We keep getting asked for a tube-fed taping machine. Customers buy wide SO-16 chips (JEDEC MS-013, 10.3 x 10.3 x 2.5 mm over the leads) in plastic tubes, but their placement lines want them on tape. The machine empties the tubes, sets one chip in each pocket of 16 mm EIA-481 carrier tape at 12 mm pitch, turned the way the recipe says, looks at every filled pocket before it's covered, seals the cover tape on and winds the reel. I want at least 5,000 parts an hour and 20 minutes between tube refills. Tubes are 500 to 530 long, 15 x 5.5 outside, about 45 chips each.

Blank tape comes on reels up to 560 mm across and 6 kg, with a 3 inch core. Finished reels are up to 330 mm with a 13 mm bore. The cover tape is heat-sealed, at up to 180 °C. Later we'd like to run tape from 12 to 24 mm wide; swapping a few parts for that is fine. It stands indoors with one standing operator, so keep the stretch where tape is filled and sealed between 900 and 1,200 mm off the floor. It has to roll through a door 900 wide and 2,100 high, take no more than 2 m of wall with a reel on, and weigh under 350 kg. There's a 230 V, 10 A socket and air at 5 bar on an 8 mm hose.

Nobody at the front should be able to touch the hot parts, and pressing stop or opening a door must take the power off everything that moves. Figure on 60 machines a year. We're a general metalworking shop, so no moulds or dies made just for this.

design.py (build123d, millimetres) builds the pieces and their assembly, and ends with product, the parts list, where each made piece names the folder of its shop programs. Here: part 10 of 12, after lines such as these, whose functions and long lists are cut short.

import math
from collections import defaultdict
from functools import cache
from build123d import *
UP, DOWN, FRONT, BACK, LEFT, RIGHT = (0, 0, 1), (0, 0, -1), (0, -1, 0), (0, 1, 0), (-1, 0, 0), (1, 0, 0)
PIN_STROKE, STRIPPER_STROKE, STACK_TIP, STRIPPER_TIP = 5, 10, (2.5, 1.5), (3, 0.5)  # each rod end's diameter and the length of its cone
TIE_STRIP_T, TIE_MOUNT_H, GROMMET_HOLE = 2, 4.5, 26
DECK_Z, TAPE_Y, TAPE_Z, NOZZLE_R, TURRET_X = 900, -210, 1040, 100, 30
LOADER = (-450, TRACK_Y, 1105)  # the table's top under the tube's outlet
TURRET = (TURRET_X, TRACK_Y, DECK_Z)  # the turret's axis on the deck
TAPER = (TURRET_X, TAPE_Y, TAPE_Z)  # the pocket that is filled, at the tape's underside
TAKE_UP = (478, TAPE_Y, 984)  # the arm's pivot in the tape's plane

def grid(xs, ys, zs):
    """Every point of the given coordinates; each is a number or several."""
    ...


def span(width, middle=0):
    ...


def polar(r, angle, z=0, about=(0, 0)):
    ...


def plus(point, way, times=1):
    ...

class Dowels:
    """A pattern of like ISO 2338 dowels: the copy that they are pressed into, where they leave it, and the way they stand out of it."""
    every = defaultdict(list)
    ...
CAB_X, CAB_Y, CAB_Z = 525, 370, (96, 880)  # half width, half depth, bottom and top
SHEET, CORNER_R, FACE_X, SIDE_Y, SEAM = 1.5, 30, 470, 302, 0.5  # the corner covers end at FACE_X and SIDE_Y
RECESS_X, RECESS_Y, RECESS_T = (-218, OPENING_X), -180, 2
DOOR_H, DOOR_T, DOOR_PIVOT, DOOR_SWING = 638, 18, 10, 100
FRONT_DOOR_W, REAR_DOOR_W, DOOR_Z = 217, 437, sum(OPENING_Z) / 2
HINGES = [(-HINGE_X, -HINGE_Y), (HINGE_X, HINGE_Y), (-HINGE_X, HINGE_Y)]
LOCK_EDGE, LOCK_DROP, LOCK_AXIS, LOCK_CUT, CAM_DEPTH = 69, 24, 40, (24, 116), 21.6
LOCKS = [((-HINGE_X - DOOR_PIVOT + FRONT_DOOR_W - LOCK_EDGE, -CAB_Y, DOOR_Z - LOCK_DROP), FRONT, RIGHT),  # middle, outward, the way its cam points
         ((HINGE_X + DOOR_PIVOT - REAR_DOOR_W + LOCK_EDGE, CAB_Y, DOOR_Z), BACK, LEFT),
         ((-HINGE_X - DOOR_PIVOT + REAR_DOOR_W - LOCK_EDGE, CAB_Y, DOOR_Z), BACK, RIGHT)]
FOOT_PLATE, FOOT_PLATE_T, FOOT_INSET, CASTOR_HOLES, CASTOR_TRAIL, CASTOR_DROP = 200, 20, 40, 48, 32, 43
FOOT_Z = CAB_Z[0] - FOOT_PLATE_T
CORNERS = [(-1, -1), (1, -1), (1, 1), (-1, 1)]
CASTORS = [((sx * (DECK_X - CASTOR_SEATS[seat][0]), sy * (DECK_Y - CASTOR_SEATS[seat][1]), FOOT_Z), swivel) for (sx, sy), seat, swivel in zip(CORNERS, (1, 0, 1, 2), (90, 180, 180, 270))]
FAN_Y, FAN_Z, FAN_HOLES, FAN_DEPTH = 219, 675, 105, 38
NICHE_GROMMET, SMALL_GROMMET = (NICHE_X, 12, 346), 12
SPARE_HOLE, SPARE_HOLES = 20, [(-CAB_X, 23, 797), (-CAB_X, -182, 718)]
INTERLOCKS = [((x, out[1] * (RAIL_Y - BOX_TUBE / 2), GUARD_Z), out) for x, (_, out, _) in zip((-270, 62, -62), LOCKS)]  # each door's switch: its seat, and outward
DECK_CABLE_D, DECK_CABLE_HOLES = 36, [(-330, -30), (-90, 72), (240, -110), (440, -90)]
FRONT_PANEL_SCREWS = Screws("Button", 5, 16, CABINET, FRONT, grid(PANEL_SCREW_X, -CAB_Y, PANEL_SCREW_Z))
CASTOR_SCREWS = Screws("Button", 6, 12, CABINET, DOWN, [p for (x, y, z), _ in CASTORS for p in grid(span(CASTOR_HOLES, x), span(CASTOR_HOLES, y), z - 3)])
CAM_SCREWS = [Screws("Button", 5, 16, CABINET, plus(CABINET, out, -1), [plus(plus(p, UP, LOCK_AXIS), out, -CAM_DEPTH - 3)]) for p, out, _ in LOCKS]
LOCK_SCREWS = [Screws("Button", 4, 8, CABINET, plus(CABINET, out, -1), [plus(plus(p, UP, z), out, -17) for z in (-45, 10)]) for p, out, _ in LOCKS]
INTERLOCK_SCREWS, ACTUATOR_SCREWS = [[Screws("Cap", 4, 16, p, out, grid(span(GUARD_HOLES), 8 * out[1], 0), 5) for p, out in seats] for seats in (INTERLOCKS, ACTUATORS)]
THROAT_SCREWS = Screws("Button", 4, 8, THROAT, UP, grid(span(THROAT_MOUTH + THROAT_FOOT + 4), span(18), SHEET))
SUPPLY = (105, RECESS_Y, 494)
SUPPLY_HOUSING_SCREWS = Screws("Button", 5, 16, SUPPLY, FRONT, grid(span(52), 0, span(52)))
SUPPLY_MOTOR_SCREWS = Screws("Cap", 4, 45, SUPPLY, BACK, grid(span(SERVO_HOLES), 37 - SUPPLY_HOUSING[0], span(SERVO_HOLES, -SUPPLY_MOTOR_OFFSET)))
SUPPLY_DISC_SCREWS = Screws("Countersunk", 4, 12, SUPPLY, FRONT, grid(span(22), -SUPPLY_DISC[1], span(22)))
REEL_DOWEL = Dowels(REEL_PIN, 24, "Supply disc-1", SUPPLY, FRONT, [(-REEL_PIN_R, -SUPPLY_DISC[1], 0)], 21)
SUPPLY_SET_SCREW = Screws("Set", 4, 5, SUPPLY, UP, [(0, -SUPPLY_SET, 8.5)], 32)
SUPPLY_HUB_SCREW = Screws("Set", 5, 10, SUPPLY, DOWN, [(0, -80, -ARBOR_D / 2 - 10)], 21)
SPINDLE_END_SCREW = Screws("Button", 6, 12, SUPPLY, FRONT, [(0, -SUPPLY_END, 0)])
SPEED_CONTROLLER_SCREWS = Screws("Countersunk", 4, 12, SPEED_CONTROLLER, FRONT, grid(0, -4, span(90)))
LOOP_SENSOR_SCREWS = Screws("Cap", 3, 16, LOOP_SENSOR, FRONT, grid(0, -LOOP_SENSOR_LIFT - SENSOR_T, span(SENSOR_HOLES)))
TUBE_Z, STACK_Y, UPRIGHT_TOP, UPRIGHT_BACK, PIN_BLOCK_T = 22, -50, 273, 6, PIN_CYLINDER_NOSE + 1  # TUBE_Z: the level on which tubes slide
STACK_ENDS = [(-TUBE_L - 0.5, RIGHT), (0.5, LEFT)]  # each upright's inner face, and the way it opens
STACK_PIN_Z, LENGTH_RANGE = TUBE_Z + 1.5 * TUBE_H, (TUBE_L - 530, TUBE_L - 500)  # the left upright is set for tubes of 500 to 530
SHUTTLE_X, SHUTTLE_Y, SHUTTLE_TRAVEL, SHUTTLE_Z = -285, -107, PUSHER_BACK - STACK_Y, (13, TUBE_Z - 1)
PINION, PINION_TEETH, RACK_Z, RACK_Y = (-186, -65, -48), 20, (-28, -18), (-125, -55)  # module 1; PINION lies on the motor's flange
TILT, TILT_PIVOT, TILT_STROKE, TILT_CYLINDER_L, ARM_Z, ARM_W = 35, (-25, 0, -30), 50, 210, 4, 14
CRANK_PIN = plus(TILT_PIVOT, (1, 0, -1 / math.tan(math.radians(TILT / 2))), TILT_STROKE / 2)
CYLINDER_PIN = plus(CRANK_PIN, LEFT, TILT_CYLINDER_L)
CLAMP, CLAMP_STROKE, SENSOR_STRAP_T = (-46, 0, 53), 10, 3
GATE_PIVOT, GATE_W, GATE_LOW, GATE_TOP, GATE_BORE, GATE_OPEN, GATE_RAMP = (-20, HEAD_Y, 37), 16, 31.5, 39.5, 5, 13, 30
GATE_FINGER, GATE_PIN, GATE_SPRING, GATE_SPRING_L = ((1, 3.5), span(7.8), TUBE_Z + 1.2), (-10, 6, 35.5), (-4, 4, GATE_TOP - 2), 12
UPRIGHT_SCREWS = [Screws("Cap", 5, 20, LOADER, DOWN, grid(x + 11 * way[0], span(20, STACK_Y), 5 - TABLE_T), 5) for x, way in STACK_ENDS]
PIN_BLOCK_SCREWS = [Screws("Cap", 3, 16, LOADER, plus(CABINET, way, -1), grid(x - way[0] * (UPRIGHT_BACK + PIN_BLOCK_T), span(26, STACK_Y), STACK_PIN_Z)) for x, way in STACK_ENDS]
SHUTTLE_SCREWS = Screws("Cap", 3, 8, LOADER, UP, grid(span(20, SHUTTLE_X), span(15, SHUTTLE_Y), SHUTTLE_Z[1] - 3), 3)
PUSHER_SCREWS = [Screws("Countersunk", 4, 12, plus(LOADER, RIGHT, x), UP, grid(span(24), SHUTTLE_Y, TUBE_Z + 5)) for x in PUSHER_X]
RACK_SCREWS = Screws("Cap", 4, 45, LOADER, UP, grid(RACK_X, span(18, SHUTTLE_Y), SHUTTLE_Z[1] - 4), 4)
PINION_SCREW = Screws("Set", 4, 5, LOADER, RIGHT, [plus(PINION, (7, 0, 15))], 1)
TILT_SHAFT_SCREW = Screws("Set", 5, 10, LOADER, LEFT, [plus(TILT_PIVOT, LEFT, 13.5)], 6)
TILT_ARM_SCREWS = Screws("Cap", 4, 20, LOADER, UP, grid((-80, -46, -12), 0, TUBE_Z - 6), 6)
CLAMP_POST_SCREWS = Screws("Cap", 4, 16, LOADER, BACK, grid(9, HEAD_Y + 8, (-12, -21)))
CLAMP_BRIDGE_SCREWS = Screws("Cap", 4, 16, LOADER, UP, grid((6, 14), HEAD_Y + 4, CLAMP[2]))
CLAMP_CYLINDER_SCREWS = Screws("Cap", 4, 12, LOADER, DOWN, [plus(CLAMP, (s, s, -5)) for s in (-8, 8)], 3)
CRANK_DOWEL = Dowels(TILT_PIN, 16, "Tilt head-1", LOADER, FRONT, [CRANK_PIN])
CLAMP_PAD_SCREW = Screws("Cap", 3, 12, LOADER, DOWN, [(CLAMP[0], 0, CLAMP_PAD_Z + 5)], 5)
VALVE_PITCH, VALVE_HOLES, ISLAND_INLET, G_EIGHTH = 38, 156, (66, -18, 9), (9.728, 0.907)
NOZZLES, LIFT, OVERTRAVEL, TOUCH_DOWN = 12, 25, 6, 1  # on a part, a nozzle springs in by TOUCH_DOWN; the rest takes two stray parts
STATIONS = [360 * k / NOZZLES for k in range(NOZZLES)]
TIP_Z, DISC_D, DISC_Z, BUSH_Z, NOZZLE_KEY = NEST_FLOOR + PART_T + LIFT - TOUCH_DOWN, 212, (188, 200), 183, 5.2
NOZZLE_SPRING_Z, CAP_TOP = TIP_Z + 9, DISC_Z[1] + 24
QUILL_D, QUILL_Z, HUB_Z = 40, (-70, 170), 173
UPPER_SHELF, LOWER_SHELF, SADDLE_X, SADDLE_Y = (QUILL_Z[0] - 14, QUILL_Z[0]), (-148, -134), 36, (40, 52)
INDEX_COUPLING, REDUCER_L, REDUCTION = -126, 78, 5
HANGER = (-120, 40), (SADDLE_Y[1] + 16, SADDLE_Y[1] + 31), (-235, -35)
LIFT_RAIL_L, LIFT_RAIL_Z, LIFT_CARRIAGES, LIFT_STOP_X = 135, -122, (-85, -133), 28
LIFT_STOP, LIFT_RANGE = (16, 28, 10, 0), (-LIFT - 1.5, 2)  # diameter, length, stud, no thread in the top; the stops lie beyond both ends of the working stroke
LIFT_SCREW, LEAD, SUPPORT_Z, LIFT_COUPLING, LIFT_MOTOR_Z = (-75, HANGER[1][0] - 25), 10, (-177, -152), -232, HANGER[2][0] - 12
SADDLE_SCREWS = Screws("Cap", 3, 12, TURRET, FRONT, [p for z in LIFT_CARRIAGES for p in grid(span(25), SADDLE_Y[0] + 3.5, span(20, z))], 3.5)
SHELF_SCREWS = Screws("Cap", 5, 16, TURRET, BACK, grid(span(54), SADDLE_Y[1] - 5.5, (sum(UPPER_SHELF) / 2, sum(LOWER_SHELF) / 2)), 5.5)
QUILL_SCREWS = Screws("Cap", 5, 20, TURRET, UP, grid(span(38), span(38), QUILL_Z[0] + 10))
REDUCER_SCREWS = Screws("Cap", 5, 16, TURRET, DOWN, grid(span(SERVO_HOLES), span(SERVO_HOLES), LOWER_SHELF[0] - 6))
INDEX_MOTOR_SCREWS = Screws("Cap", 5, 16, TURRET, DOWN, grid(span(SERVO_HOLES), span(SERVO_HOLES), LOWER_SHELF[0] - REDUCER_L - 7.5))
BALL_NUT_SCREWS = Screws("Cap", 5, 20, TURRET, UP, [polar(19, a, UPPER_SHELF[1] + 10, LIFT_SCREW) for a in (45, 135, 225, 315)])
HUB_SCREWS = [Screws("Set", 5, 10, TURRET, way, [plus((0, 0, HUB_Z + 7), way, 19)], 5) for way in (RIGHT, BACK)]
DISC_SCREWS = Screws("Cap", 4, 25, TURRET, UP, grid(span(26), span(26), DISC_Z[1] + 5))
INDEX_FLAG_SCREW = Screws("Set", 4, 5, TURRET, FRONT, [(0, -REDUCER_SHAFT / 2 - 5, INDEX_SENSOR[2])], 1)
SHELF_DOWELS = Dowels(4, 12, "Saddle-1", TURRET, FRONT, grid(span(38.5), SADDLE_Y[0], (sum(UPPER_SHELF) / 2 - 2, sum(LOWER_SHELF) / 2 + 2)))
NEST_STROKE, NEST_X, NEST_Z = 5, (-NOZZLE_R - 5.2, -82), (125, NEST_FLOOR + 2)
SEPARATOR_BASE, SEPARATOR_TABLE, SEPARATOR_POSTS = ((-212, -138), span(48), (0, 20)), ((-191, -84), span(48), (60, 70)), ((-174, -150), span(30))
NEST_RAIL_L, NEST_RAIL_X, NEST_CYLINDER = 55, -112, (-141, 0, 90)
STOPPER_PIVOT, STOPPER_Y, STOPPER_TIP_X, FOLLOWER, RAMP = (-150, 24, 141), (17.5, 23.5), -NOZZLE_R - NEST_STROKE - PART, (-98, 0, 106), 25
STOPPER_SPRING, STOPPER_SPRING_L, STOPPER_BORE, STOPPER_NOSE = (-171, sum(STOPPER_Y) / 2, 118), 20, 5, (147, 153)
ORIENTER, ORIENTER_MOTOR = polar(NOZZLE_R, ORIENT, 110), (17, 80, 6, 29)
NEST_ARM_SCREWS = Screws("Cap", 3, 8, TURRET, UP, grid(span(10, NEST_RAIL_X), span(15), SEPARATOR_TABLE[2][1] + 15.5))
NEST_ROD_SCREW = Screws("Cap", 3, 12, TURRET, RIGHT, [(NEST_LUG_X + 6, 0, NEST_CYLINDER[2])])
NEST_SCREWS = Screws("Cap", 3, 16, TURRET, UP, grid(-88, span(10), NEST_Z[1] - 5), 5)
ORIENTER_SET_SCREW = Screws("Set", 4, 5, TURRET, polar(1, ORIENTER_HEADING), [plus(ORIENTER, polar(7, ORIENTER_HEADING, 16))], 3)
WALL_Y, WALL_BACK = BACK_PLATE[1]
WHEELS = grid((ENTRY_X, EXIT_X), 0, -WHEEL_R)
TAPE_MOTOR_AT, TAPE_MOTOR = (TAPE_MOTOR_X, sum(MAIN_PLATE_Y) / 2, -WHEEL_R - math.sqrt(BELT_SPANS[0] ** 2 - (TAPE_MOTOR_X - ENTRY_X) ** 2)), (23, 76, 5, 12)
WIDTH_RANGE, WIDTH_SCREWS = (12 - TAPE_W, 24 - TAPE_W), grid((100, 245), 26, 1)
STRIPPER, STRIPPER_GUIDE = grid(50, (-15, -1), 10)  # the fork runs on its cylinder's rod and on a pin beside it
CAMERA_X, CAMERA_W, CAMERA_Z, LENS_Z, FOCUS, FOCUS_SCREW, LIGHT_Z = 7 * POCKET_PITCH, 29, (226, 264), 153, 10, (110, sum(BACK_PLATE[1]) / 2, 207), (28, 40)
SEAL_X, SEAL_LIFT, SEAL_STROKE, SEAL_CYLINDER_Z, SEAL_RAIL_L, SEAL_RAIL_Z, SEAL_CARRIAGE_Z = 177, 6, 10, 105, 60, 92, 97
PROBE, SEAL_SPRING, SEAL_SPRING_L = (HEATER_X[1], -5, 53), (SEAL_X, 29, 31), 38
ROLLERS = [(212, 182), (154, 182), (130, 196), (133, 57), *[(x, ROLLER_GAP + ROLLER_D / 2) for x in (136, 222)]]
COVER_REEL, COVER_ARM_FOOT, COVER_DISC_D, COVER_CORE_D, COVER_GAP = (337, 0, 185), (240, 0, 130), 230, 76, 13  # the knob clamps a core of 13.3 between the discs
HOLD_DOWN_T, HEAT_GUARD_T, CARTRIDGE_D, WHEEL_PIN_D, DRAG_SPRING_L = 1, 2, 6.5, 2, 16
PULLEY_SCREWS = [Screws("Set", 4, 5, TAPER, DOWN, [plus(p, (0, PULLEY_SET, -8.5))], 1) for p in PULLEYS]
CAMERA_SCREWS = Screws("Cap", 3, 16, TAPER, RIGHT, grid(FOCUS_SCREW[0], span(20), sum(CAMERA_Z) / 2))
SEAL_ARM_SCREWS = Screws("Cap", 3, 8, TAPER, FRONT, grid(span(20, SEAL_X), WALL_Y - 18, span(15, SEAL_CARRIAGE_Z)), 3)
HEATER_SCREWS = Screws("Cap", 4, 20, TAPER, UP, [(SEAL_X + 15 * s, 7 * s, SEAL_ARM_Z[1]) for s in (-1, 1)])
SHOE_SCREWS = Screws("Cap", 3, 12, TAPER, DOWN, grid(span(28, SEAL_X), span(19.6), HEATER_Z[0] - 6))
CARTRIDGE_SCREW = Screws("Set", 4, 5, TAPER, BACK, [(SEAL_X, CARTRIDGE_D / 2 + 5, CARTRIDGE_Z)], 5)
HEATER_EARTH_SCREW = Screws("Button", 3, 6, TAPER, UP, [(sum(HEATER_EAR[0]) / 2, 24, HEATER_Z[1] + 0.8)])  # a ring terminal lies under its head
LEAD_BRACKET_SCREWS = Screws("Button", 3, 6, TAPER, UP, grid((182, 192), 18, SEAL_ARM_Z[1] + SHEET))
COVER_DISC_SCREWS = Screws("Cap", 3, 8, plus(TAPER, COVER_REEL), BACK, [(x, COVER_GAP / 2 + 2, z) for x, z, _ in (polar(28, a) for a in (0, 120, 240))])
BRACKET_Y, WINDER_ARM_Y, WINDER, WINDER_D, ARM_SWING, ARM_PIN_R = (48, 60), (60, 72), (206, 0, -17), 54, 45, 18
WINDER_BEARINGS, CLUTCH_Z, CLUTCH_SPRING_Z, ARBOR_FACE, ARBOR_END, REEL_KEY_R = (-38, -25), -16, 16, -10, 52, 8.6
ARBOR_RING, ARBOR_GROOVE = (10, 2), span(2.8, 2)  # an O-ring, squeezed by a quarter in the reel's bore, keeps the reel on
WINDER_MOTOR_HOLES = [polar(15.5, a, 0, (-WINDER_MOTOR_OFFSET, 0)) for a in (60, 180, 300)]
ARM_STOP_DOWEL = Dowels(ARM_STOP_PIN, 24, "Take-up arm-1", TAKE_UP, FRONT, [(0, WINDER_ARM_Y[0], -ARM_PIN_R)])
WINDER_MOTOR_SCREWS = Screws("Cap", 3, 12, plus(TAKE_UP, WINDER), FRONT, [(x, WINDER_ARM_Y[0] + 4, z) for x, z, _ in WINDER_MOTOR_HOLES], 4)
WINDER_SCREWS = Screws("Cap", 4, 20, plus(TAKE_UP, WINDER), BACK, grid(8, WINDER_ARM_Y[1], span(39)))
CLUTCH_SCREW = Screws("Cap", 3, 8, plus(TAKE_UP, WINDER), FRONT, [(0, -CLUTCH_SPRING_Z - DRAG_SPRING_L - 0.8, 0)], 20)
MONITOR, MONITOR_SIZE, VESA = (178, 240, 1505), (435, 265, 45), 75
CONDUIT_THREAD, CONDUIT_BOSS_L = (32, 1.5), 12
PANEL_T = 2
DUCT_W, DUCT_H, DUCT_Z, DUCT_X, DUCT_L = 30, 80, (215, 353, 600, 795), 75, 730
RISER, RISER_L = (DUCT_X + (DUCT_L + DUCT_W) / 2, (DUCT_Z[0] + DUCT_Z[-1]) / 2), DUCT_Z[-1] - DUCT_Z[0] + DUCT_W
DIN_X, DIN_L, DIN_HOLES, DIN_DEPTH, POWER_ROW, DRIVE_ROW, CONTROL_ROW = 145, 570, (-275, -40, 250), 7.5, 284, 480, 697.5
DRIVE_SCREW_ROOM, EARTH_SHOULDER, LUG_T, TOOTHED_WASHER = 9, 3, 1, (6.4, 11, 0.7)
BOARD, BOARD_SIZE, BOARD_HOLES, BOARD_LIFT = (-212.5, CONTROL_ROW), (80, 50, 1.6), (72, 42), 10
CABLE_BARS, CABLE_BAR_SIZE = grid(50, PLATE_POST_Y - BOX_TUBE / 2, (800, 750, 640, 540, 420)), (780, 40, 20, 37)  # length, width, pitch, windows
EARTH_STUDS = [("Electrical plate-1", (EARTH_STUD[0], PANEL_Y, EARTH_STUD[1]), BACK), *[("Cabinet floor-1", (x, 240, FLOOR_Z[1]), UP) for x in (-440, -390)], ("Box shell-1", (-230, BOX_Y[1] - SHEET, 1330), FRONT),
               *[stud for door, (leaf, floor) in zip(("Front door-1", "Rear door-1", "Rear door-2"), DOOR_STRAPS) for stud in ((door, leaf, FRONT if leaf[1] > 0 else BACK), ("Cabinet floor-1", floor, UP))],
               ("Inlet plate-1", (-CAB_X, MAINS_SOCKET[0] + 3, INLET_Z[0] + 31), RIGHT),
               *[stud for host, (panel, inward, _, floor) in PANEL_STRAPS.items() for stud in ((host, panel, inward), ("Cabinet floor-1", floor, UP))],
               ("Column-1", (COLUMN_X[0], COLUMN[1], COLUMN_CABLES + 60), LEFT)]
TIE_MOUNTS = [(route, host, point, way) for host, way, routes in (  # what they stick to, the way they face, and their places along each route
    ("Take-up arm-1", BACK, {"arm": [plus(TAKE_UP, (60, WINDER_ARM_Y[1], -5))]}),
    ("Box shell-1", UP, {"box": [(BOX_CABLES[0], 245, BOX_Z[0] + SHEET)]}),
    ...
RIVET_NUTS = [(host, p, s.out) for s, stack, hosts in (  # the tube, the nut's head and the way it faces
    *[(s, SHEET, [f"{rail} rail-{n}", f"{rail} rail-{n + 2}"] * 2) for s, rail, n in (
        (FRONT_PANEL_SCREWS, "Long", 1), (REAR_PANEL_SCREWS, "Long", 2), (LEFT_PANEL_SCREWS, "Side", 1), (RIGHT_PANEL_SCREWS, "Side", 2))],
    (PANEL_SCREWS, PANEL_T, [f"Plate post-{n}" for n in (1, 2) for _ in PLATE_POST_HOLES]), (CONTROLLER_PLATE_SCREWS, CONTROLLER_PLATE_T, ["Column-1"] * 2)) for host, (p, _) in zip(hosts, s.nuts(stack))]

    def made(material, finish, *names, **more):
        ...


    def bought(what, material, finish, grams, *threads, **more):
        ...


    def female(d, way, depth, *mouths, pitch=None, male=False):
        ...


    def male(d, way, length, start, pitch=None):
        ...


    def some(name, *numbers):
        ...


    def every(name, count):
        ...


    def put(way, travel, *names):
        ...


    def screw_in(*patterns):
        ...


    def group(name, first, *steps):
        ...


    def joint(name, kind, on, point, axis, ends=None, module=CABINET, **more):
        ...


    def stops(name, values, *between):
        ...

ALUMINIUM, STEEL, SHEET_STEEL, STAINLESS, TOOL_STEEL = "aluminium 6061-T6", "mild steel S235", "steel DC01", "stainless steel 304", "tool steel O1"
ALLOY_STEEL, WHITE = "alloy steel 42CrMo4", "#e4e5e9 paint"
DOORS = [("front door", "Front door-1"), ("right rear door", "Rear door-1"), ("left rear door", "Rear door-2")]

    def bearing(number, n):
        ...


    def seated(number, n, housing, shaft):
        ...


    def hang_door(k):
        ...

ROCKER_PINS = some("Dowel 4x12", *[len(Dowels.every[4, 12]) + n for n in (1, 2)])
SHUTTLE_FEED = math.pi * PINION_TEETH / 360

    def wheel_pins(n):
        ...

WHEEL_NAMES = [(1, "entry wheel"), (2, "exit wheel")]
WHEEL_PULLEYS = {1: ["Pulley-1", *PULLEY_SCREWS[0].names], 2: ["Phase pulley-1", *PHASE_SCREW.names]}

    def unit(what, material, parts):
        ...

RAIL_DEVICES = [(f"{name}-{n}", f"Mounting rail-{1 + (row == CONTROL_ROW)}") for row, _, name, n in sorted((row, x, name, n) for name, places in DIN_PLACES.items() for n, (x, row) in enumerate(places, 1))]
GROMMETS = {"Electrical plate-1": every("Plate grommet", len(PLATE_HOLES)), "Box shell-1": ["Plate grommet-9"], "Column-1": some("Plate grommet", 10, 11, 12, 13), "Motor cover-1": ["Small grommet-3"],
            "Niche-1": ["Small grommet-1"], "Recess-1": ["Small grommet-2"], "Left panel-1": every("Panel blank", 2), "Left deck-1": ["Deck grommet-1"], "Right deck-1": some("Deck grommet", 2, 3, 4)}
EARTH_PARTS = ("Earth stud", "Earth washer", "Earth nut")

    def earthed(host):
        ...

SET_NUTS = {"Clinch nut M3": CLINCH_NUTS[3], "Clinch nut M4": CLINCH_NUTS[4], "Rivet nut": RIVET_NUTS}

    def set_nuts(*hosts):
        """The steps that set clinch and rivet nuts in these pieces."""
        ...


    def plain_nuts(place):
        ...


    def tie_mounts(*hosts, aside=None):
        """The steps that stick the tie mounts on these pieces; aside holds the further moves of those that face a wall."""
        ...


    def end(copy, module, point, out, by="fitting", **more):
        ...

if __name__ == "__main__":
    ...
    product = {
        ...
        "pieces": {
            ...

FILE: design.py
            "Temperature probe": bought("screw-in thermocouple type K, M6, 400 C", "stainless steel", "stainless steel", 6, male(6, DOWN, 8, (0, 0, 0))),
            "Heater cut-out": bought("screw-in thermal cut-out M4, potted in ceramic, opens at 250 C, 250 V 10 A, sleeved PTFE leads", "ceramic and brass", "white ceramic", 9, male(4, DOWN, 6, (0, 0, 0))),
            "Seal regulator": bought("miniature panel pressure regulator with return check, 4 mm push-in, 0.5 to 7 bar", "pbt and aluminium", "black plastic", 60, male(20, UP, 10, (0, 0, 8), 1)),
            "Ejector": bought("vacuum ejector with silencer, -85 kPa, 25 l/min, 4 and 8 mm push-in, gauge port 6", "pbt", "light grey plastic", 30),
            "Roller pin": bought("low-head shoulder screw 5 x 13.6, M4", "stainless steel", "stainless steel", 3, male(4, DOWN, 7, (0, 0, 0))),
            "Drag washer": bought("large washer M3, 3.2 x 9 x 0.8", "stainless steel", "stainless steel", 0.3),
            # Take-up
            **made(ALUMINIUM, "aluminium", "Take-up foot", "Take-up bracket", "Take-up arm", "Winder housing"),
            **made("stainless steel 303", "stainless steel", "Arm bush", "Reel key"),
            **made(ALLOY_STEEL, "blackened steel", "Winder shaft"),
            "Arbor O-ring": {"bought": "ORING {}x{}".format(*ARBOR_RING), "flexible": True},
            **made("brass C360", "nickel", "Arbor"),
            "Clamping lever": bought("clamping lever 48 long with stud M8 x 25", "zinc", "black paint", 77, male(8, DOWN, 25, (0, 0, 0))),
            "Winder coupling": bought("rigid clamp coupling 16 x 22, bores 6 and 8", "aluminium", "aluminium", 10),
            "Winder motor": bought("DC gear motor 37 x 57, D shaft 6, 24 V 8 W, 35 rpm, 0.7 N m", "steel", "zinc steel", 195, female(3, DOWN, 5, *WINDER_MOTOR_HOLES)),
            "Winder motor shaft": bought("DC gear motor 37 x 57, D shaft 6, 24 V 8 W, 35 rpm, 0.7 N m", "steel", "steel", 9),
            # Console
            **made(STEEL, WHITE, "Column", "Column foot", "Column cap", "Monitor arm", "Monitor plate", "Box lug", "Box doubler"),
            **made(STEEL, WHITE, "Conduit boss", threads=female(CONDUIT_THREAD[0], UP, CONDUIT_BOSS_L, (0, 0, 0), pitch=CONDUIT_THREAD[1])),
            **made(SHEET_STEEL, WHITE, "Box shell", "Box end", "Box face"),
            **made(ALUMINIUM, "aluminium", "Box arm", "Box spacer"),
            **made(STAINLESS, "stainless steel", "Controller plate"),
            "Conduit gland": bought("conduit gland M32 x 1.5", "pa6", "light grey plastic", 26, male(CONDUIT_THREAD[0], DOWN, 12, (0, 0, 0), 1.5)),
            **unit("light tower 50 mm, 3 segments, folding foot, sounder, LED 24 V", "pc", {"Tower base": ("white plastic", 150), "Green lamp": ("#0b6b3c plastic", 45), "Amber lamp": ("#f06a12 plastic", 45),
                                                                                            "Red lamp": ("#bd1520 plastic", 45), "Tower cap": ("white plastic", 8)}),
            "Monitor": bought("monitor 19 inch, VESA 75, 230 V 20 W", "abs", "black plastic", 1900, female(4, UP, 9, *grid(span(VESA), span(VESA), -MONITOR_SIZE[2]))),
            "Monitor screen": bought("monitor 19 inch, VESA 75, 230 V 20 W", "pc", "#2b2d33 plastic", 300),
            **unit("touch panel 7 inch, cut-out 184 x 134, 24 V", "abs", {"Touch panel": ("#b4b5c6 plastic", 600), "Touch screen": ("#5f6a80 plastic", 40)}),
            "Touch panel clamp": bought("mounting clip frame for a panel cut-out 184 x 134", "pa6", "black plastic", 15),
            **unit("PID temperature controller 48 x 48 x 80, type K input, SSR output, 230 V 5 W", "pc", {"Temperature controller": ("black plastic", 120), "Temperature display": ("#56627a plastic", 2)}),
            "Temperature controller clamp": bought("mounting clip frame for a panel cut-out 45 x 45", "pa6", "white plastic", 5),
            **unit("compact emergency stop button M22, head 40, twist release, 2 NC", "pa6", {"Stop button": ("#f2a31b plastic", 45), "Stop button head": ("#d2202f plastic", 15)}),
            **unit("double push button 22 mm with lamp, 1 NO + 1 NC, 24 V", "pa6", {"Power button": ("black plastic", 45), "On key": ("#22b983 plastic", 3), "Power lamp": ("#c23a10 plastic", 2), "Off key": ("#d2202f plastic", 3)}),
            **unit("stainless push button M19, flat head, momentary, 24 V", "stainless steel", {"Push button": ("stainless steel", 18), "Push button cap": ("stainless steel", 4)}),
            "Large button nut": bought("panel nut M22 x 1", "pa6", "black plastic", 2, female(22, UP, 4, (0, 0, 0), pitch=1)),
            "Small button nut": bought("panel nut M19 x 1", "brass", "nickel", 3, female(19, UP, 3, (0, 0, 0), pitch=1)),
            "Feeder controller": bought("variable-frequency controller for a vibratory feeder, closed case with two glanded leads, 230 V 0.5 A", "aluminium", "#b6bac6 paint", 221),
            "Light controller": bought("dimmer for a ring light, closed case with two glanded leads, 24 V 1 A", "aluminium", "#b6bac6 paint", 181),
            # Electrics
            **made("galvanised steel DX51D", "zinc steel", "Electrical plate"),
            **made("FR4", "green plastic", "Sensor board"),
            "Mounting rail": bought(f"top-hat rail 35 x 7.5, {DIN_L} long", "zinc steel", "zinc steel", 197),
            **{name: bought(f"slotted wiring duct {DUCT_W} x {DUCT_H}, {length} long", "PVC", "grey plastic", 0.39 * length) for name, length in (("Duct", DUCT_L), ("Riser duct", RISER_L))},
            **{name: bought(f"lid for wiring duct {DUCT_W}, {length} long", "PVC", "grey plastic", 0.08 * length) for name, length in (("Duct lid", DUCT_L), ("Riser lid", RISER_L))},
            "Branch breaker": bought("circuit breaker 1-pole C6 230 V", "PA6-GF30 V0", "light grey plastic", 100),
            "Contactor": bought("mini contactor 45 wide, 3 poles and auxiliary NC, 9 A, coil 24 V DC", "PA6-GF30 V0", "grey plastic", 290),
            "Terminal": bought("three-level terminal block, 8 ways, plug-in bridges, 2.5 mm2, 24 A", "PA6 V0", "grey plastic", 130),
            "Field terminal": bought("three-level feed-through terminal 6.2 wide, 2.5 mm2, 24 A", "PA6 V0", "grey plastic", 16),
            **{name: bought(f"fuse terminal 8 wide with fuse 5 x 20, T {amps} A", "PA6 V0", "black plastic", 16) for name, amps in (("Drive fuse", 5), ("Control fuse", 3.15))},
            "Fibre amplifier": bought("fibre-optic sensor amplifier for top-hat rail, 10 wide, PNP, 24 V 35 mA", "pc", "black plastic", 20),
            "End stop": bought("snap-on end stop for top-hat rail 35", "pa6", "grey plastic", 4),
            **{name: bought(f"open rubber grommet, groove {hole} x {wall}, bore {hole - 4}", "rubber", "black rubber", hole / 10) for name, hole, wall in (
                ("Plate grommet", GROMMET_HOLE, PANEL_T), ("Small grommet", SMALL_GROMMET, RECESS_T), ("Deck grommet", DECK_CABLE_D, DECK_Z - CAB_Z[1]))},
            "Panel blank": bought(f"blind rubber grommet, groove {SPARE_HOLE} x {SHEET}", "rubber", "black rubber", 2),
            "Pressure switch": bought("electronic pressure switch with lead and 6 mm stem, -1 to 10 bar, PNP 24 V", "pbt", "light grey plastic", 5),
            "Tie mount": bought("self-adhesive cable tie mount 19 x 19", "pa6", "white plastic", 1),
            "Air distributor": bought("push-in air distributor, 8 mm in, 6, 6, 4 and 6 mm out, 10 bar", "pbt", "black plastic", 30),
            **{name: bought(what, "brass", "nickel", grams, male(G_EIGHTH[0], DOWN, 6, (0, 0, 0), G_EIGHTH[1])) for name, what, grams in (
                ("Inlet elbow", "push-in pneumatic fitting G1/8, 6 mm tube, elbow, 10 bar", 18), ("Silencer", "flat sintered exhaust silencer G1/8", 8))},
            "Outlet plug": bought("blanking plug for a 4 mm push-in fitting", "pbt", "white plastic", 0.5),
            "Earth terminal": bought("earth terminal block, 5 ways, 2.5 mm2", "PA6 V0", "#7fb52a plastic", 55),
            "Power supply": bought("rail power supply 24 V 10 A 240 W", "aluminium", "aluminium", 620),
            "Controller": bought("PLC with five pulse axes, 16 three-wire inputs, 10 outputs, 110 x 100 x 75, 24 V", "PC V0", "dark grey plastic", 420),
            "Controller extension": bought("PLC extension, 16 three-wire inputs, 16 outputs, 70 x 100 x 75, 24 V", "PC V0", "dark grey plastic", 310),
            "Safety relay": bought("two-channel safety relay for stop buttons or three door switches, 3 contacts, 16 terminals, 22.5 x 100 x 115, 24 V", "PC V0", "yellow plastic", 190),
            "Interface relay": bought("slim actuator relay 6.2 wide with return terminal, coil 24 V, 6 A", "PA6 V0", "#2f5fb0 plastic", 30),
            "Servo drive": bought("servo drive 0.4 kW with safe torque off, 230 V, 2.8 A, 40 x 168 x 170", "PC V0", "dark grey plastic", 1000),
            "Stepper drive": bought("stepper drive with encoder input and index output, 20 to 50 V DC, 4.2 A, 118 x 76 x 34", "aluminium", "black paint", 250),
            "Heater relay": bought("solid state relay 60 x 45 x 23, 230 V 10 A, DC control", "PBT-GF30 V0", "black plastic", 100),

            "Earth stud": bought("weld stud M6 x 16 with a contact shoulder", "steel", "copper", 6, male(6, UP, 16 - EARTH_SHOULDER, (0, 0, EARTH_SHOULDER))),
            "Earth washer": bought("toothed lock washer M6, DIN 6798 A", "spring steel", "zinc steel", 0.4),
            "Earth nut": {"bought": "ISO4032 M6"},
            "Short standoff": bought("hexagon standoff M3 x 10, male and female", "brass", "nickel", 2, male(3, DOWN, 6, (0, 0, 0)), female(3, DOWN, 6, (0, 0, BOARD_LIFT))),
            "Computer": bought("industrial vision computer 160 x 280 x 262, 230 V 150 W", "steel", "black paint", 5500),
        },
        "bodies": {
            "frame": ["Frame upright-1"],
            **{door: [leaf, f"Lock body-{k + 1}", f"Lock clamp-{k + 1}", *[f"{name}-{5 + 2 * k}" for name in EARTH_PARTS], f"Switch lug-{k + 4}", f"Door interlock-{k + 4}",
                      *LOCK_SCREWS[k].names, *ACTUATOR_SCREWS[k].names] for k, (door, leaf) in enumerate(DOORS)},
            **{f"{door} lock": [f"Lock handle-{k + 1}", f"Lock cam-{k + 1}", *CAM_SCREWS[k].names] for k, (door, _) in enumerate(DOORS)},
            **{f"castor {part} {n}": [f"Castor {part}-{n}"] for part in ("fork", "wheel") for n in (1, 2, 3, 4)},
            "fan": ["Fan rotor-1"],
            "supply": ["Supply spindle-1", "Spindle circlip-1", "Supply disc-1", *REEL_DOWEL.names, "Supply hub-1", "Reel collar-1", "Collar thumb screw-1", "Supply motor shaft-1",
                       *every("Bearing 6003 inner ring", 2), *SUPPLY_DISC_SCREWS.names, *SUPPLY_SET_SCREW.names, *SUPPLY_HUB_SCREW.names, *SPINDLE_END_SCREW.names],
            "tube length": ["Left upright-1", "Pin block-1", "Stack cylinder-1", "Cylinder nut-1", *some("Throttle", 1, 2), *UPRIGHT_SCREWS[0].names, *PIN_BLOCK_SCREWS[0].names],
            "left stack pin": ["Stack cylinder rod-1"],
            "right stack pin": ["Stack cylinder rod-2"],
            "shuttle": ["Shuttle carriage-1", "Shuttle bar-1", *every("Pusher", 2), "Rack lug-1", "Rack-1", *SHUTTLE_SCREWS.names, *RACK_SCREWS.names, *PUSHER_SCREWS[0].names, *PUSHER_SCREWS[1].names],
            "shuttle pinion": ["Pinion-1", "Shuttle motor shaft-1", *PINION_SCREW.names],
            "tilt": ["Tilt head-1", *CRANK_DOWEL.names, "Tilt arm-1", "Tilt shaft-1", *some("Bearing 688 inner ring", 1, 2), *some("Bearing spacer", 1, 2), "Clamp post-1", "Clamp bridge-1", "Clamp cylinder-1", "Cylinder switch-1", *some("Throttle", 5, 6),
                     *TILT_SHAFT_SCREW.names, *TILT_ARM_SCREWS.names, *CLAMP_POST_SCREWS.names, *CLAMP_BRIDGE_SCREWS.names, *CLAMP_CYLINDER_SCREWS.names, "Gate pivot-1", "Gate spring-1"],
            "gate": ["Gate-1", "Follower pin-2"],
            "tube clamp": ["Clamp cylinder rod-1", "Clamp pad-1", *CLAMP_PAD_SCREW.names],
            "tilt cylinder": ["Tilt cylinder-1", *every("Band switch", 2), *every("Switch band", 2), *some("Throttle", 7, 8)],
            "tilt rod": ["Tilt cylinder rod-1", "Clevis-1"],
            "lift": ["Saddle-1", *every("Lift carriage", 2), "Quill shelf-1", "Reducer shelf-1", "Quill-1", *every("Bearing 6804 outer ring", 2), "Reducer housing-1", "Index servo-1", "Ball nut-1",
                     *SADDLE_SCREWS.names, *SHELF_SCREWS.names, *SHELF_DOWELS.names, *QUILL_SCREWS.names, *REDUCER_SCREWS.names, *INDEX_MOTOR_SCREWS.names, *BALL_NUT_SCREWS.names, "Union body-1"],
            "lift screw": ["Ball screw-1", "Screw support sleeve-1", "Screw lock nut-1", "Lift coupling-1", "Lift servo shaft-1"],
            "turret": ["Turret spindle-1", *every("Bearing 6804 inner ring", 2), "Spindle nut-1", "Index coupling-1", "Reducer shaft-1", "Index flag-1", *INDEX_FLAG_SCREW.names, "Turret hub-1", "Turret disc-1", "Manifold-1", "Union rotor-1",
                       *[copy for name in ("Nozzle bush", "Nozzle spring", "Key pin", "Barb") for copy in every(name, NOZZLES)], *HUB_SCREWS[0].names, *HUB_SCREWS[1].names, *DISC_SCREWS.names],
            "index rotor": ["Index servo shaft-1", "Reducer hub-1"],
            **{f"nozzle {n}": [f"Nozzle-{n}", f"Nozzle cap-{n}"] for n in range(1, NOZZLES + 1)},
            "nest": ["Nest carriage-1", "Nest arm-1", "Nest-1", "Follower pin-1", "Nest cylinder rod-1", *NEST_ARM_SCREWS.names, *NEST_ROD_SCREW.names, *NEST_SCREWS.names],
            "stopper": ["Stopper lever-1", "Stopper tip-1", *plain_nuts("stopper")],
            "orienter": ["Orienter motor shaft-1", "Orienter nest-1", *ORIENTER_SET_SCREW.names],
            "tape index": ["Tape motor shaft-1", "Pulley-2", *PULLEY_SCREWS[1].names],
            **{name: [f"Pin wheel-{n}", f"Bearing spacer-{n + 2}", *some("Bearing 688 inner ring", 2 * n + 1, 2 * n + 2), *wheel_pins(n), *WHEEL_PULLEYS[n]] for n, name in WHEEL_NAMES},
            "track width": ["Rear tape rail-1"],
            "stripper": ["Stripper cylinder rod-1", "Stripper fork-1", "Fork bush-1"],
            "camera": ["Camera arm-1", "Camera-1", "Lens-1", *CAMERA_SCREWS.names],
            "sealer": ["Seal arm-1", "Seal carriage-1", "Seal cylinder rod-1", "Floating joint-1", "Insulator-1", "Heater block-1", "Cartridge heater-1", "Temperature probe-1", "Seal shoe-1", "Lead bracket-1",
                       *SEAL_ARM_SCREWS.names, *HEATER_SCREWS.names, *SHOE_SCREWS.names, *CARTRIDGE_SCREW.names, *LEAD_BRACKET_SCREWS.names, "Heater cut-out-1", *HEATER_EARTH_SCREW.names, *ROCKER_PINS],
            **{f"roller {n}": [f"Roller-{n}"] for n in range(1, len(ROLLERS) + 1)},
            "cover reel": ["Cover hub-1", "Rear cover disc-1", "Front cover disc-1", "Cover knob-1", *COVER_DISC_SCREWS.names],
            "take-up arm": ["Take-up arm-1", "Tie mount-1", *ARM_STOP_DOWEL.names, "Arm bush-1", "Clamping lever-1", "Winder housing-1", "Winder motor-1", *some("Bearing 688 outer ring", 7, 8),
                            *WINDER_MOTOR_SCREWS.names, *WINDER_SCREWS.names],
            "take-up": ["Winder shaft-1", "Winder coupling-1", "Winder motor shaft-1", "Bearing spacer-5", *some("Bearing 688 inner ring", 7, 8), "Clutch felt-1", "Drag spring-2", "Drag washer-2", *CLUTCH_SCREW.names],
            "clutch": ["Arbor-1", "Arbor O-ring-1", "Reel key-1"],
        },
        "joins": [
            # The frame is MIG-welded; covers, recess and niche are TIG-stitched.
            *[[f"{rail}-{n + (s > 0)}", f"Frame upright-{k + 1}", "weld"] for k, corner in enumerate(CORNERS) for rail, s in zip(("Side rail", "Long rail"), corner) for n in (1, 3)],
            *[[f"Cross rail-{n}", f"Long rail-{side + 2 * (n > 2)}", "weld"] for n in (1, 2, 3, 4) for side in (1, 2)],
            *[[f"Foot plate-{k + 1}", f"{rail}-{1 + (s > 0)}", "weld"] for k, corner in enumerate(CORNERS) for rail, s in zip(("Side rail", "Long rail"), corner)],
            *[[f"Corner cover-{k + 1}", f"Side rail-{n + (sx > 0)}", "weld"] for k, (sx, _) in enumerate(CORNERS) for n in (1, 3)],
            *[["Cabinet floor-1", f"{rail} rail-{n}", "weld"] for rail in ("Long", "Side") for n in (1, 2)],
            *[[f"Plate post-{n}", other, "weld"] for n in (1, 2) for other in ("Cabinet floor-1", f"Cross rail-{n + 2}", *every("Cable bar", len(CABLE_BARS)))],
            *[pair for n, (_, leaf) in enumerate(DOORS, 1) for pair in ([f"Switch lug-{n}", f"Long rail-{3 + (n > 1)}", "weld"], [f"Switch lug-{n + 3}", leaf, "weld"])],
            *[[rib, "Recess-1", "weld"] for rib in every("Recess rib", 2)], *[[cheek, wall, "weld"] for cheek in every("Throat cheek", 2) for wall in every("Throat wall", 2)],
            ["Box doubler-1", "Box shell-1", "weld"], ["Filter mat-1", "Filter frame-1", "rests"],  # the mat is caught between its frame and the panel
            ["Pressure switch-1", "Air distributor-1", "press"], ["Pressure switch-2", "Ejector-1", "press"], ["Outlet plug-1", "Valve island-2", "press"],
            *[[copy, "Valve island-1", "press"] for copy in ("Outlet plug-2", *every("Y fork", 2))],  # stems in push-in collets
            *[[f"Deck pad-{k + 1}", f"Long rail-{3 + k % 2}", "weld"] for k in range(8)],
            ["Rear door stop-1", "Face panel-2", "weld"], ["Front door stop-1", "Recess side-1", "weld"],
            *[[f"{pan} side-{n}", f"{pan}-1", "weld"] for pan in ("Recess", "Niche") for n in (1, 2)],
            ["Recess-1", "Face panel-1", "weld"], ["Niche-1", "Left panel-1", "weld"], ["Breaker bracket-1", "Left panel-1", "weld"],
            *[[f"Hinge lug-{n}", f"Face panel-{1 + (n > 2)}", "weld"] for n in range(1, 7)],
            ["Main breaker-1", "Breaker rail-1", "snap"], ["Inlet boot-1", "Mains socket-1", "press"],
            *seated(6003, 1, "Supply housing-1", "Supply spindle-1"), *seated(6003, 2, "Supply housing-1", "Supply spindle-1"), ["Spindle circlip-1", "Supply spindle-1", "snap"],
            *seated(688, 1, "Pivot block-1", "Tilt shaft-1"), *seated(688, 2, "Pivot block-2", "Tilt shaft-1"),
            ["Follower pin-2", "Gate-1", "press"], ["Fork bush-1", "Stripper fork-1", "press"],
            *[[f"{side}-{n}", whole, "weld"] for side, whole in (("Bin end", "Tube bin-1"), ("Cup stand side", "Cup stand-1")) for n in (1, 2)],
            *seated(6804, 1, "Quill-1", "Turret spindle-1"), *seated(6804, 2, "Quill-1", "Turret spindle-1"), ["Screw support sleeve-1", "Ball screw-1", "press"],
            ["Index coupling-1", "Turret spindle-1", "clamp"], ["Index coupling-1", "Reducer shaft-1", "clamp"], ["Reducer hub-1", "Index servo shaft-1", "clamp"],
            ["Lift coupling-1", "Ball screw-1", "clamp"], ["Lift coupling-1", "Lift servo shaft-1", "clamp"],
            *[[copy, "Turret disc-1", "press"] for name in ("Nozzle bush", "Key pin") for copy in every(name, NOZZLES)],
            ["Follower pin-1", "Nest arm-1", "press"], ["Funnel-1", "Funnel holder-1", "press"], ["Reject pipe-1", "Funnel-1", "glue"], ["Reject cup-1", "Right deck-1", "rests"],
            *[pair for n in (3, 4, 5, 6) for pair in seated(688, n, "Main plate-1", f"Pin wheel-{(n - 1) // 2}")],
            *[[pin, f"Pin wheel-{n}", "press"] for n in (1, 2) for pin in wheel_pins(n)], ["Phase pulley-1", "Pin wheel-2", "clamp"],
            *seated(688, 7, "Winder housing-1", "Winder shaft-1"), *seated(688, 8, "Winder housing-1", "Winder shaft-1"),
            ["Winder coupling-1", "Winder shaft-1", "clamp"], ["Winder coupling-1", "Winder motor shaft-1", "clamp"], ["Reel key-1", "Arbor-1", "press"], ["Arbor O-ring-1", "Arbor-1", "snap"],
            ["Arm bush-1", "Take-up arm-1", "press"], ["Cover felt-1", "Cover axle-1", "glue"], ["Clutch felt-1", "Winder shaft-1", "glue"],
            *[[piece, "Column-1", "weld"] for piece in ("Column foot-1", "Column cap-1", "Monitor arm-1", "Box lug-1", "Conduit boss-1")], ["Monitor plate-1", "Monitor arm-1", "weld"],
            *[[end, "Box shell-1", "weld"] for end in every("Box end", 2)], *[[f"{name} clamp-1", f"{name}-1", "clamp"] for name in ("Touch panel", "Temperature controller")],
            *[[copy, rail, "snap"] for copy, rail in RAIL_DEVICES], *[[f"Duct lid-{n}", f"Duct-{n}", "snap"] for n in (1, 2, 3, 4)], ["Riser lid-1", "Riser duct-1", "snap"],
            *[[f"Earth stud-{n}", host, "weld"] for n, (host, _, _) in enumerate(EARTH_STUDS, 1)], *[[f"Tie mount-{n}", host, "glue"] for n, (_, host, _, _) in enumerate(TIE_MOUNTS, 1)],
            *[[copy, host, "snap"] for host, copies in GROMMETS.items() for copy in copies],
            *[[f"Dowel {d}x{length}-{n}", host, "press"] for (d, length), like in Dowels.every.items() for n, (host, _, _) in enumerate(like, 1)],
            *[[f"Cylinder switch-{n}", f"{name} cylinder-1", "clamp"] for n, name in enumerate(("Clamp", "Nest", "Seal"), 1)], *[[f"Switch band-{n}", held, "clamp"] for n in (1, 2) for held in ("Tilt cylinder-1", f"Band switch-{n}")],
            *[[f"{name}-{n}", host, "crimp" if nuts is RIVET_NUTS else "press"] for name, nuts in SET_NUTS.items() for n, (host, _, _) in enumerate(nuts, 1)],
            ["Touch screen-1", "Touch panel-1", "glue"], ["Temperature display-1", "Temperature controller-1", "glue"],  # each pair is one bought unit
        ],
        "joints": [
            *[joint(door, "hinge", "frame", (*HINGES[k], DOOR_Z), way, [0, DOOR_SWING], after={f"{door} lock": 90}, holds_by="hand") for k, ((door, _), way) in enumerate(zip(DOORS, (DOWN, DOWN, UP)))],
            *[joint(f"{door} lock", "hinge", door, plus(p, UP, LOCK_AXIS), out, [0, 90], holds_by=[f"Lock body-{k + 1}", f"Lock handle-{k + 1}"]) for k, ((door, _), (p, out, _)) in enumerate(zip(DOORS, LOCKS))],
            *[joint(f"castor fork {n}", "hinge", "frame", p, UP) for n, (p, _) in enumerate(CASTORS, 1)],
            *[joint(f"castor wheel {n}", "hinge", f"castor fork {n}", polar(CASTOR_TRAIL, swivel, FOOT_Z - CASTOR_DROP, p), polar(1, swivel + 90)) for n, (p, swivel) in enumerate(CASTORS, 1)],
            joint("fan", "hinge", "frame", (-CAB_X, FAN_Y, FAN_Z), RIGHT),
            joint("supply", "hinge", "frame", SUPPLY, BACK),
            joint("tube length", "slide", "frame", (STACK_ENDS[0][0], STACK_Y, 0), RIGHT, LENGTH_RANGE, LOADER, holds_by=[UPRIGHT_SCREWS[0].names[0], "Loader table-1"]),
            *[joint(f"{side} stack pin", "slide", on, (x, STACK_Y, STACK_PIN_Z), way, [0, PIN_STROKE], LOADER) for side, on, (x, way) in zip(("left", "right"), ("tube length", "frame"), STACK_ENDS)],
            joint("shuttle", "slide", "frame", (SHUTTLE_X, SHUTTLE_Y, 6), BACK, [0, SHUTTLE_TRAVEL], LOADER),
            joint("shuttle pinion", "hinge", "frame", PINION, DOWN, [0, SHUTTLE_TRAVEL / SHUTTLE_FEED], LOADER),
            joint("tilt", "hinge", "frame", TILT_PIVOT, BACK, [0, TILT], LOADER),
            joint("gate", "hinge", "tilt", GATE_PIVOT, FRONT, [0, GATE_OPEN + 2], LOADER),
            joint("tube clamp", "slide", "tilt", CLAMP, DOWN, [0, CLAMP_STROKE], LOADER),
            joint("tilt cylinder", "hinge", "frame", CYLINDER_PIN, BACK, module=LOADER),
            joint("tilt rod", "slide", "tilt cylinder", plus(CYLINDER_PIN, RIGHT, 110), LEFT, [0, TILT_STROKE], LOADER),
            joint("lift", "slide", "frame", (0, HANGER[1][0] - 8, LIFT_RAIL_Z), UP, LIFT_RANGE, TURRET),
            joint("lift screw", "hinge", "frame", (*LIFT_SCREW, SUPPORT_Z[1]), UP, module=TURRET),
            joint("turret", "hinge", "lift", (0, 0, QUILL_Z[1]), UP, module=TURRET),
            joint("index rotor", "hinge", "lift", (0, 0, LOWER_SHELF[0] - REDUCER_L), UP, module=TURRET),
            *[joint(f"nozzle {n}", "slide", "turret", polar(NOZZLE_R, a, DISC_Z[0]), UP, [0, OVERTRAVEL], TURRET) for n, a in enumerate(STATIONS, 1)],
            joint("nest", "slide", "frame", (NEST_RAIL_X, 0, SEPARATOR_TABLE[2][1] + 5), LEFT, [0, NEST_STROKE], TURRET),
            joint("stopper", "hinge", "frame", STOPPER_PIVOT, FRONT, [0, 5], TURRET),
            joint("orienter", "hinge", "frame", ORIENTER, UP, module=TURRET),
            joint("tape index", "hinge", "frame", TAPE_MOTOR_AT, BACK, module=TAPER),
            *[joint(name, "hinge", "frame", WHEELS[n - 1], BACK, module=TAPER) for n, name in WHEEL_NAMES],
            joint("track width", "slide", "frame", WIDTH_SCREWS[0], BACK, WIDTH_RANGE, TAPER, holds_by=["Width screw-1", "Rear tape rail-1"]),
            joint("stripper", "slide", "frame", STRIPPER, LEFT, [0, STRIPPER_STROKE], TAPER),
            joint("camera", "slide", "frame", FOCUS_SCREW, UP, [-FOCUS, FOCUS], TAPER, holds_by=["Focus screw-1", "Camera arm-1"]),
            joint("sealer", "slide", "frame", (SEAL_X, WALL_Y - 6, SEAL_CARRIAGE_Z), DOWN, [0, SEAL_LIFT], TAPER),
            *[joint(f"roller {n}", "hinge", "frame", (x, 0, z), BACK, module=TAPER) for n, (x, z) in enumerate(ROLLERS, 1)],
            joint("cover reel", "hinge", "frame", COVER_REEL, BACK, module=TAPER, holds_by=["Cover felt-1", "Cover hub-1"]),
            joint("take-up arm", "hinge", "frame", (0, BRACKET_Y[1], 0), FRONT, [0, ARM_SWING], TAKE_UP, holds_by=["Clamping lever-1", "Take-up bracket-1"]),
            joint("take-up", "hinge", "take-up arm", WINDER, BACK, module=TAKE_UP),
            joint("clutch", "hinge", "take-up", WINDER, BACK, module=TAKE_UP, holds_by=["Clutch felt-1", "Arbor-1"]),
        ],
        "stops": [
            *[s for k, (door, leaf) in enumerate(DOORS) for s in stops(door, [0], leaf, "Rear door stop-1" if k else "Front door stop-1") + stops(door, [DOOR_SWING], leaf, f"Face panel-{1 + (k > 0)}")
              + stops(f"{door} lock", [0, 90], f"Lock handle-{k + 1}", f"Lock body-{k + 1}")],
            *stops("left stack pin", [0, PIN_STROKE], "Stack cylinder rod-1", "Stack cylinder-1"), *stops("right stack pin", [0, PIN_STROKE], "Stack cylinder rod-2", "Stack cylinder-2"),
            *stops("shuttle", [0, SHUTTLE_TRAVEL], "Rack lug-1", "Loader table-1"), *stops("tilt", [0], "Tilt arm-1", "Tube guide-1"), *stops("tilt", [TILT], "Tilt cylinder rod-1", "Tilt cylinder-1"),
            *stops("tube clamp", [0, CLAMP_STROKE], "Clamp cylinder rod-1", "Clamp cylinder-1"), *stops("gate", [0], "Gate-1", "Clamp bridge-1"),
            *stops("tube length", LENGTH_RANGE, UPRIGHT_SCREWS[0].names[0], "Loader table-1"),
            *stops("lift", LIFT_RANGE[:1], "Saddle-1", "Lift stop-1"), *stops("lift", LIFT_RANGE[1:], "Saddle-1", "Lift stop-2"), *stops("nest", [0, NEST_STROKE], "Nest cylinder rod-1", "Nest cylinder-1"),
            *[s for n in range(1, NOZZLES + 1) for s in stops(f"nozzle {n}", [0], f"Nozzle cap-{n}", "Turret disc-1") + stops(f"nozzle {n}", [OVERTRAVEL], f"Nozzle-{n}", f"Nozzle bush-{n}")],
            *stops("track width", WIDTH_RANGE, "Rear tape rail-1", "Width screw-1"), *stops("stripper", [0, STRIPPER_STROKE], "Stripper cylinder rod-1", "Stripper cylinder-1"),
            *stops("camera", [-FOCUS, FOCUS], "Camera arm-1", "Focus screw-1"), *stops("take-up arm", [0, ARM_SWING], *ARM_STOP_DOWEL.names, "Take-up bracket-1"),
            *stops("sealer", [0], "Seal cylinder rod-1", "Seal cylinder-1"), *stops("sealer", [SEAL_LIFT], "Seal shoe-1", "Front tape rail-1"),
        ],
        "loops": [
            {"between": ["tilt rod", "tilt"], "at": plus(CRANK_PIN, LOADER), "axis": BACK},
        ],
        "couples": [
            {"follows": "shuttle", "drive": "shuttle pinion", "ratio": SHUTTLE_FEED, "between": ["Rack-1", "Pinion-1"]},
            {"follows": "lift screw", "drive": "lift", "ratio": -360 / LEAD, "between": ["Ball screw-1", "Ball nut-1"], "unit": True},
            {"follows": "index rotor", "drive": "turret", "ratio": REDUCTION, "between": ["Reducer hub-1", "Reducer shaft-1"], "unit": True},
            *[{"follows": name, "drive": "tape index", "between": [WHEEL_PULLEYS[n][0], "Pulley-2"], "belt": belt} for (n, name), belt in zip(WHEEL_NAMES, ("Entry belt-1", "Exit belt-1"))],
        ],
        "followers": [
            {"joint": "stopper", "between": ["Stopper lever-1", "Follower pin-1"], "toward": -1},
            {"joint": "gate", "between": ["Follower pin-2", "Chute leg-1"], "toward": -1},
        ],
        "springs": [
            *[{"copy": f"Nozzle spring-{n}", "from": [f"nozzle {n}", plus(TURRET, polar(NOZZLE_R, a, NOZZLE_SPRING_Z))], "to": ["turret", plus(TURRET, polar(NOZZLE_R, a, BUSH_Z))]} for n, a in enumerate(STATIONS, 1)],
            {"copy": "Gate spring-1", "from": ["gate", plus(LOADER, GATE_SPRING)], "to": ["tilt", plus(plus(LOADER, GATE_SPRING), UP, GATE_SPRING_L)]},
            {"copy": "Stopper spring-1", "from": ["frame", plus(TURRET, STOPPER_SPRING)], "to": ["stopper", plus(plus(TURRET, STOPPER_SPRING), UP, STOPPER_SPRING_L)]},
            {"copy": "Seal spring-1", "from": ["frame", plus(TAPER, SEAL_SPRING)], "to": ["sealer", plus(plus(TAPER, SEAL_SPRING), UP, SEAL_SPRING_L)]},
            *[{"copy": f"Drag spring-{n}", "from": [pressed, seat], "to": [holder, plus(seat, FRONT, DRAG_SPRING_L)]}
              for n, pressed, holder, seat in ((1, "cover reel", "frame", plus(TAPER, COVER_REEL)), (2, "clutch", "take-up", plus(plus(TAKE_UP, WINDER), FRONT, CLUTCH_SPRING_Z)))],
        ],
        "drives": [
            {"joint": "fan", "by": ["Fan frame-1", "Fan rotor-1"], "rated": 0.02, "peak": 0.03, "speed": 16200},
            {"joint": "supply", "by": ["Supply motor-1", "Supply motor shaft-1"], "rated": 1.5, "peak": 1.8, "speed": 150},
            # Cylinders are rated at 5 bar, steppers at half their holding torque or less.
            *[{"joint": f"{side} stack pin", "by": [f"Stack cylinder-{n}", f"Stack cylinder rod-{n}"], "rated": 33, "peak": 39, "speed": 100} for n, side in ((1, "left"), (2, "right"))],
            {"joint": "shuttle pinion", "by": ["Shuttle motor-1", "Shuttle motor shaft-1"], "rated": 0.3, "peak": 0.6, "speed": 570},
            {"joint": "tilt", "by": ["Tilt cylinder-1", "Tilt cylinder rod-1"], "rated": 6.5, "peak": 8, "speed": 45},
            {"joint": "tube clamp", "by": ["Clamp cylinder-1", "Clamp cylinder rod-1"], "rated": 42, "peak": 56, "speed": 100},
            {"joint": "lift", "by": ["Lift servo-1", "Lift servo shaft-1"], "rated": 700, "peak": 2100, "speed": 400, "brake": True},
            {"joint": "turret", "by": ["Index servo-1", "Index servo shaft-1"], "rated": 3.1, "peak": 9, "speed": 900},
            {"joint": "nest", "by": ["Nest cylinder-1", "Nest cylinder rod-1"], "rated": 42, "peak": 56, "speed": 100},
            {"joint": "orienter", "by": ["Orienter motor-1", "Orienter motor shaft-1"], "rated": 0.3, "peak": 0.55, "speed": 1800},
            {"joint": "tape index", "by": ["Tape motor-1", "Tape motor shaft-1"], "rated": 0.34, "peak": 0.9, "speed": 540},  # what the two belts carry
            {"joint": "stripper", "by": ["Stripper cylinder-1", "Stripper cylinder rod-1"], "rated": 33, "peak": 39, "speed": 100},
            {"joint": "sealer", "by": ["Seal cylinder-1", "Seal cylinder rod-1"], "rated": 118, "peak": 157, "speed": 100},
            {"joint": "take-up", "by": ["Winder motor-1", "Winder motor shaft-1"], "rated": 0.7, "peak": 2, "speed": 210},
        ],
        "order": [
            # Frame
            {"put": ["Long rail-1"]}, put(UP, 50, *some("Cross rail", 1, 2)), put(BACK, 50, "Long rail-2"), put(UP, 50, *every("Frame upright", 4)),
            put(UP, 50, *every("Side rail", 2)), put(DOWN, 30, *every("Foot plate", 4)), put(UP, 800, "Cabinet floor-1"), *set_nuts("Cabinet floor-1"), *earthed("Cabinet floor-1"), put(UP, 50, *every("Plate post", 2)),
            put(FRONT, 20, *every("Cable bar", len(CABLE_BARS))),
            put(UP, 50, *some("Long rail", 3, 4), *some("Side rail", 3, 4)), put(UP, 50, *some("Cross rail", 3, 4)), put(UP, 120, *every("Switch lug", 3)), put(UP, 20, *every("Deck pad", 8)),
            *[put((sx, sy, 0), 60, f"Corner cover-{k + 1}") for k, (sx, sy) in enumerate(CORNERS)], *set_nuts(*[host for host, _, _ in RIVET_NUTS if host != "Column-1"]),
            *[put(out, 60, f"Door interlock-{n}") for n, (_, out) in enumerate(INTERLOCKS, 1)], *screw_in(*INTERLOCK_SCREWS),
            *tie_mounts("Cabinet floor-1"), *tie_mounts("Cross rail-3", aside=[(-400, 0, 0)]), *tie_mounts("Switch lug-3", aside=[(0, -40, 0), (0, 0, 90)]),
            *tie_mounts("Cross rail-4", "Side rail-4", aside=[(0, 0, -40), (280, 0, 0)]),
            *[put(DOWN, 30, f"Castor plate-{n}", f"Castor fork-{n}", f"Castor wheel-{n}") for n in (1, 2, 3, 4)], put(DOWN, 90, *CASTOR_SCREWS.names),
            *[step for n in (1, 2, 3, 4) for step in (group(f"foot {n}", [f"Levelling foot-{n}", f"Foot pad-{n}"], put(UP, 70, f"Foot nut-{n}")), put(DOWN, 60, f"@foot {n}"))],
            # Front, with its door and the supply spindle: the spindle's flange rests on an anvil while a sleeve presses each inner ring on, and the housing follows
            group("supply disc", "Supply disc-1", put(FRONT, 10, *REEL_DOWEL.names)),

            group("front", "Recess-1", *set_nuts("Recess-1"), *earthed("Recess-1"), put(LEFT, 20, "Recess side-1"), put(RIGHT, 20, "Recess side-2"), put(LEFT, 20, "Front door stop-1"), put(FRONT, 30, "Face panel-1"),
                  put(BACK, 20, *some("Hinge lug", 1, 2), *every("Recess rib", 2)), *hang_door(0),
                  put(FRONT, 60, "Supply spindle-1"), put(BACK, 55, *bearing(6003, 1)), put(BACK, 45, "Supply spacer-1"), put(BACK, 25, *bearing(6003, 2)), put(BACK, 20, "Spindle circlip-1"),
                  put(BACK, 55, "Supply housing-1"), *screw_in(SUPPLY_HOUSING_SCREWS),
                  put(BACK, 30, "Supply motor-1", "Supply motor shaft-1"), *screw_in(SUPPLY_MOTOR_SCREWS, SUPPLY_SET_SCREW),
                  put(FRONT, 210, "@supply disc"), *screw_in(SUPPLY_DISC_SCREWS), put(FRONT, 210, "Supply hub-1"), *screw_in(SUPPLY_HUB_SCREW),
                  put(FRONT, 90, "Reel collar-1"), put(UP, 20, "Collar thumb screw-1"), *screw_in(SPINDLE_END_SCREW),
                  put(FRONT, 10, *some("Short standoff", 9, 10), "Small grommet-2"), put(FRONT, 10, *some("Short standoff", 11, 12)), put(FRONT, 100, "Speed controller-1", "Photo sensor-1"),
                  *screw_in(SPEED_CONTROLLER_SCREWS, LOOP_SENSOR_SCREWS), put(BACK, 10, *plain_nuts("speed controller")), *tie_mounts("Recess-1")),
            put(FRONT, 400, "@front"), *screw_in(FRONT_PANEL_SCREWS),
            group("throat", "Throat cheek-1", put(BACK, 10, *every("Throat wall", 2)), put(BACK, 10, "Throat cheek-2")), put(UP, 80, "@throat"), *screw_in(THROAT_SCREWS),
            # Turret drive and deck
            group("quill", "Quill-1", put(UP, 10, *bearing(6804, 2)), put(UP, 270, "Turret spindle-1"), put(DOWN, 35, *bearing(6804, 1)), put(DOWN, 30, "Spindle nut-1")),
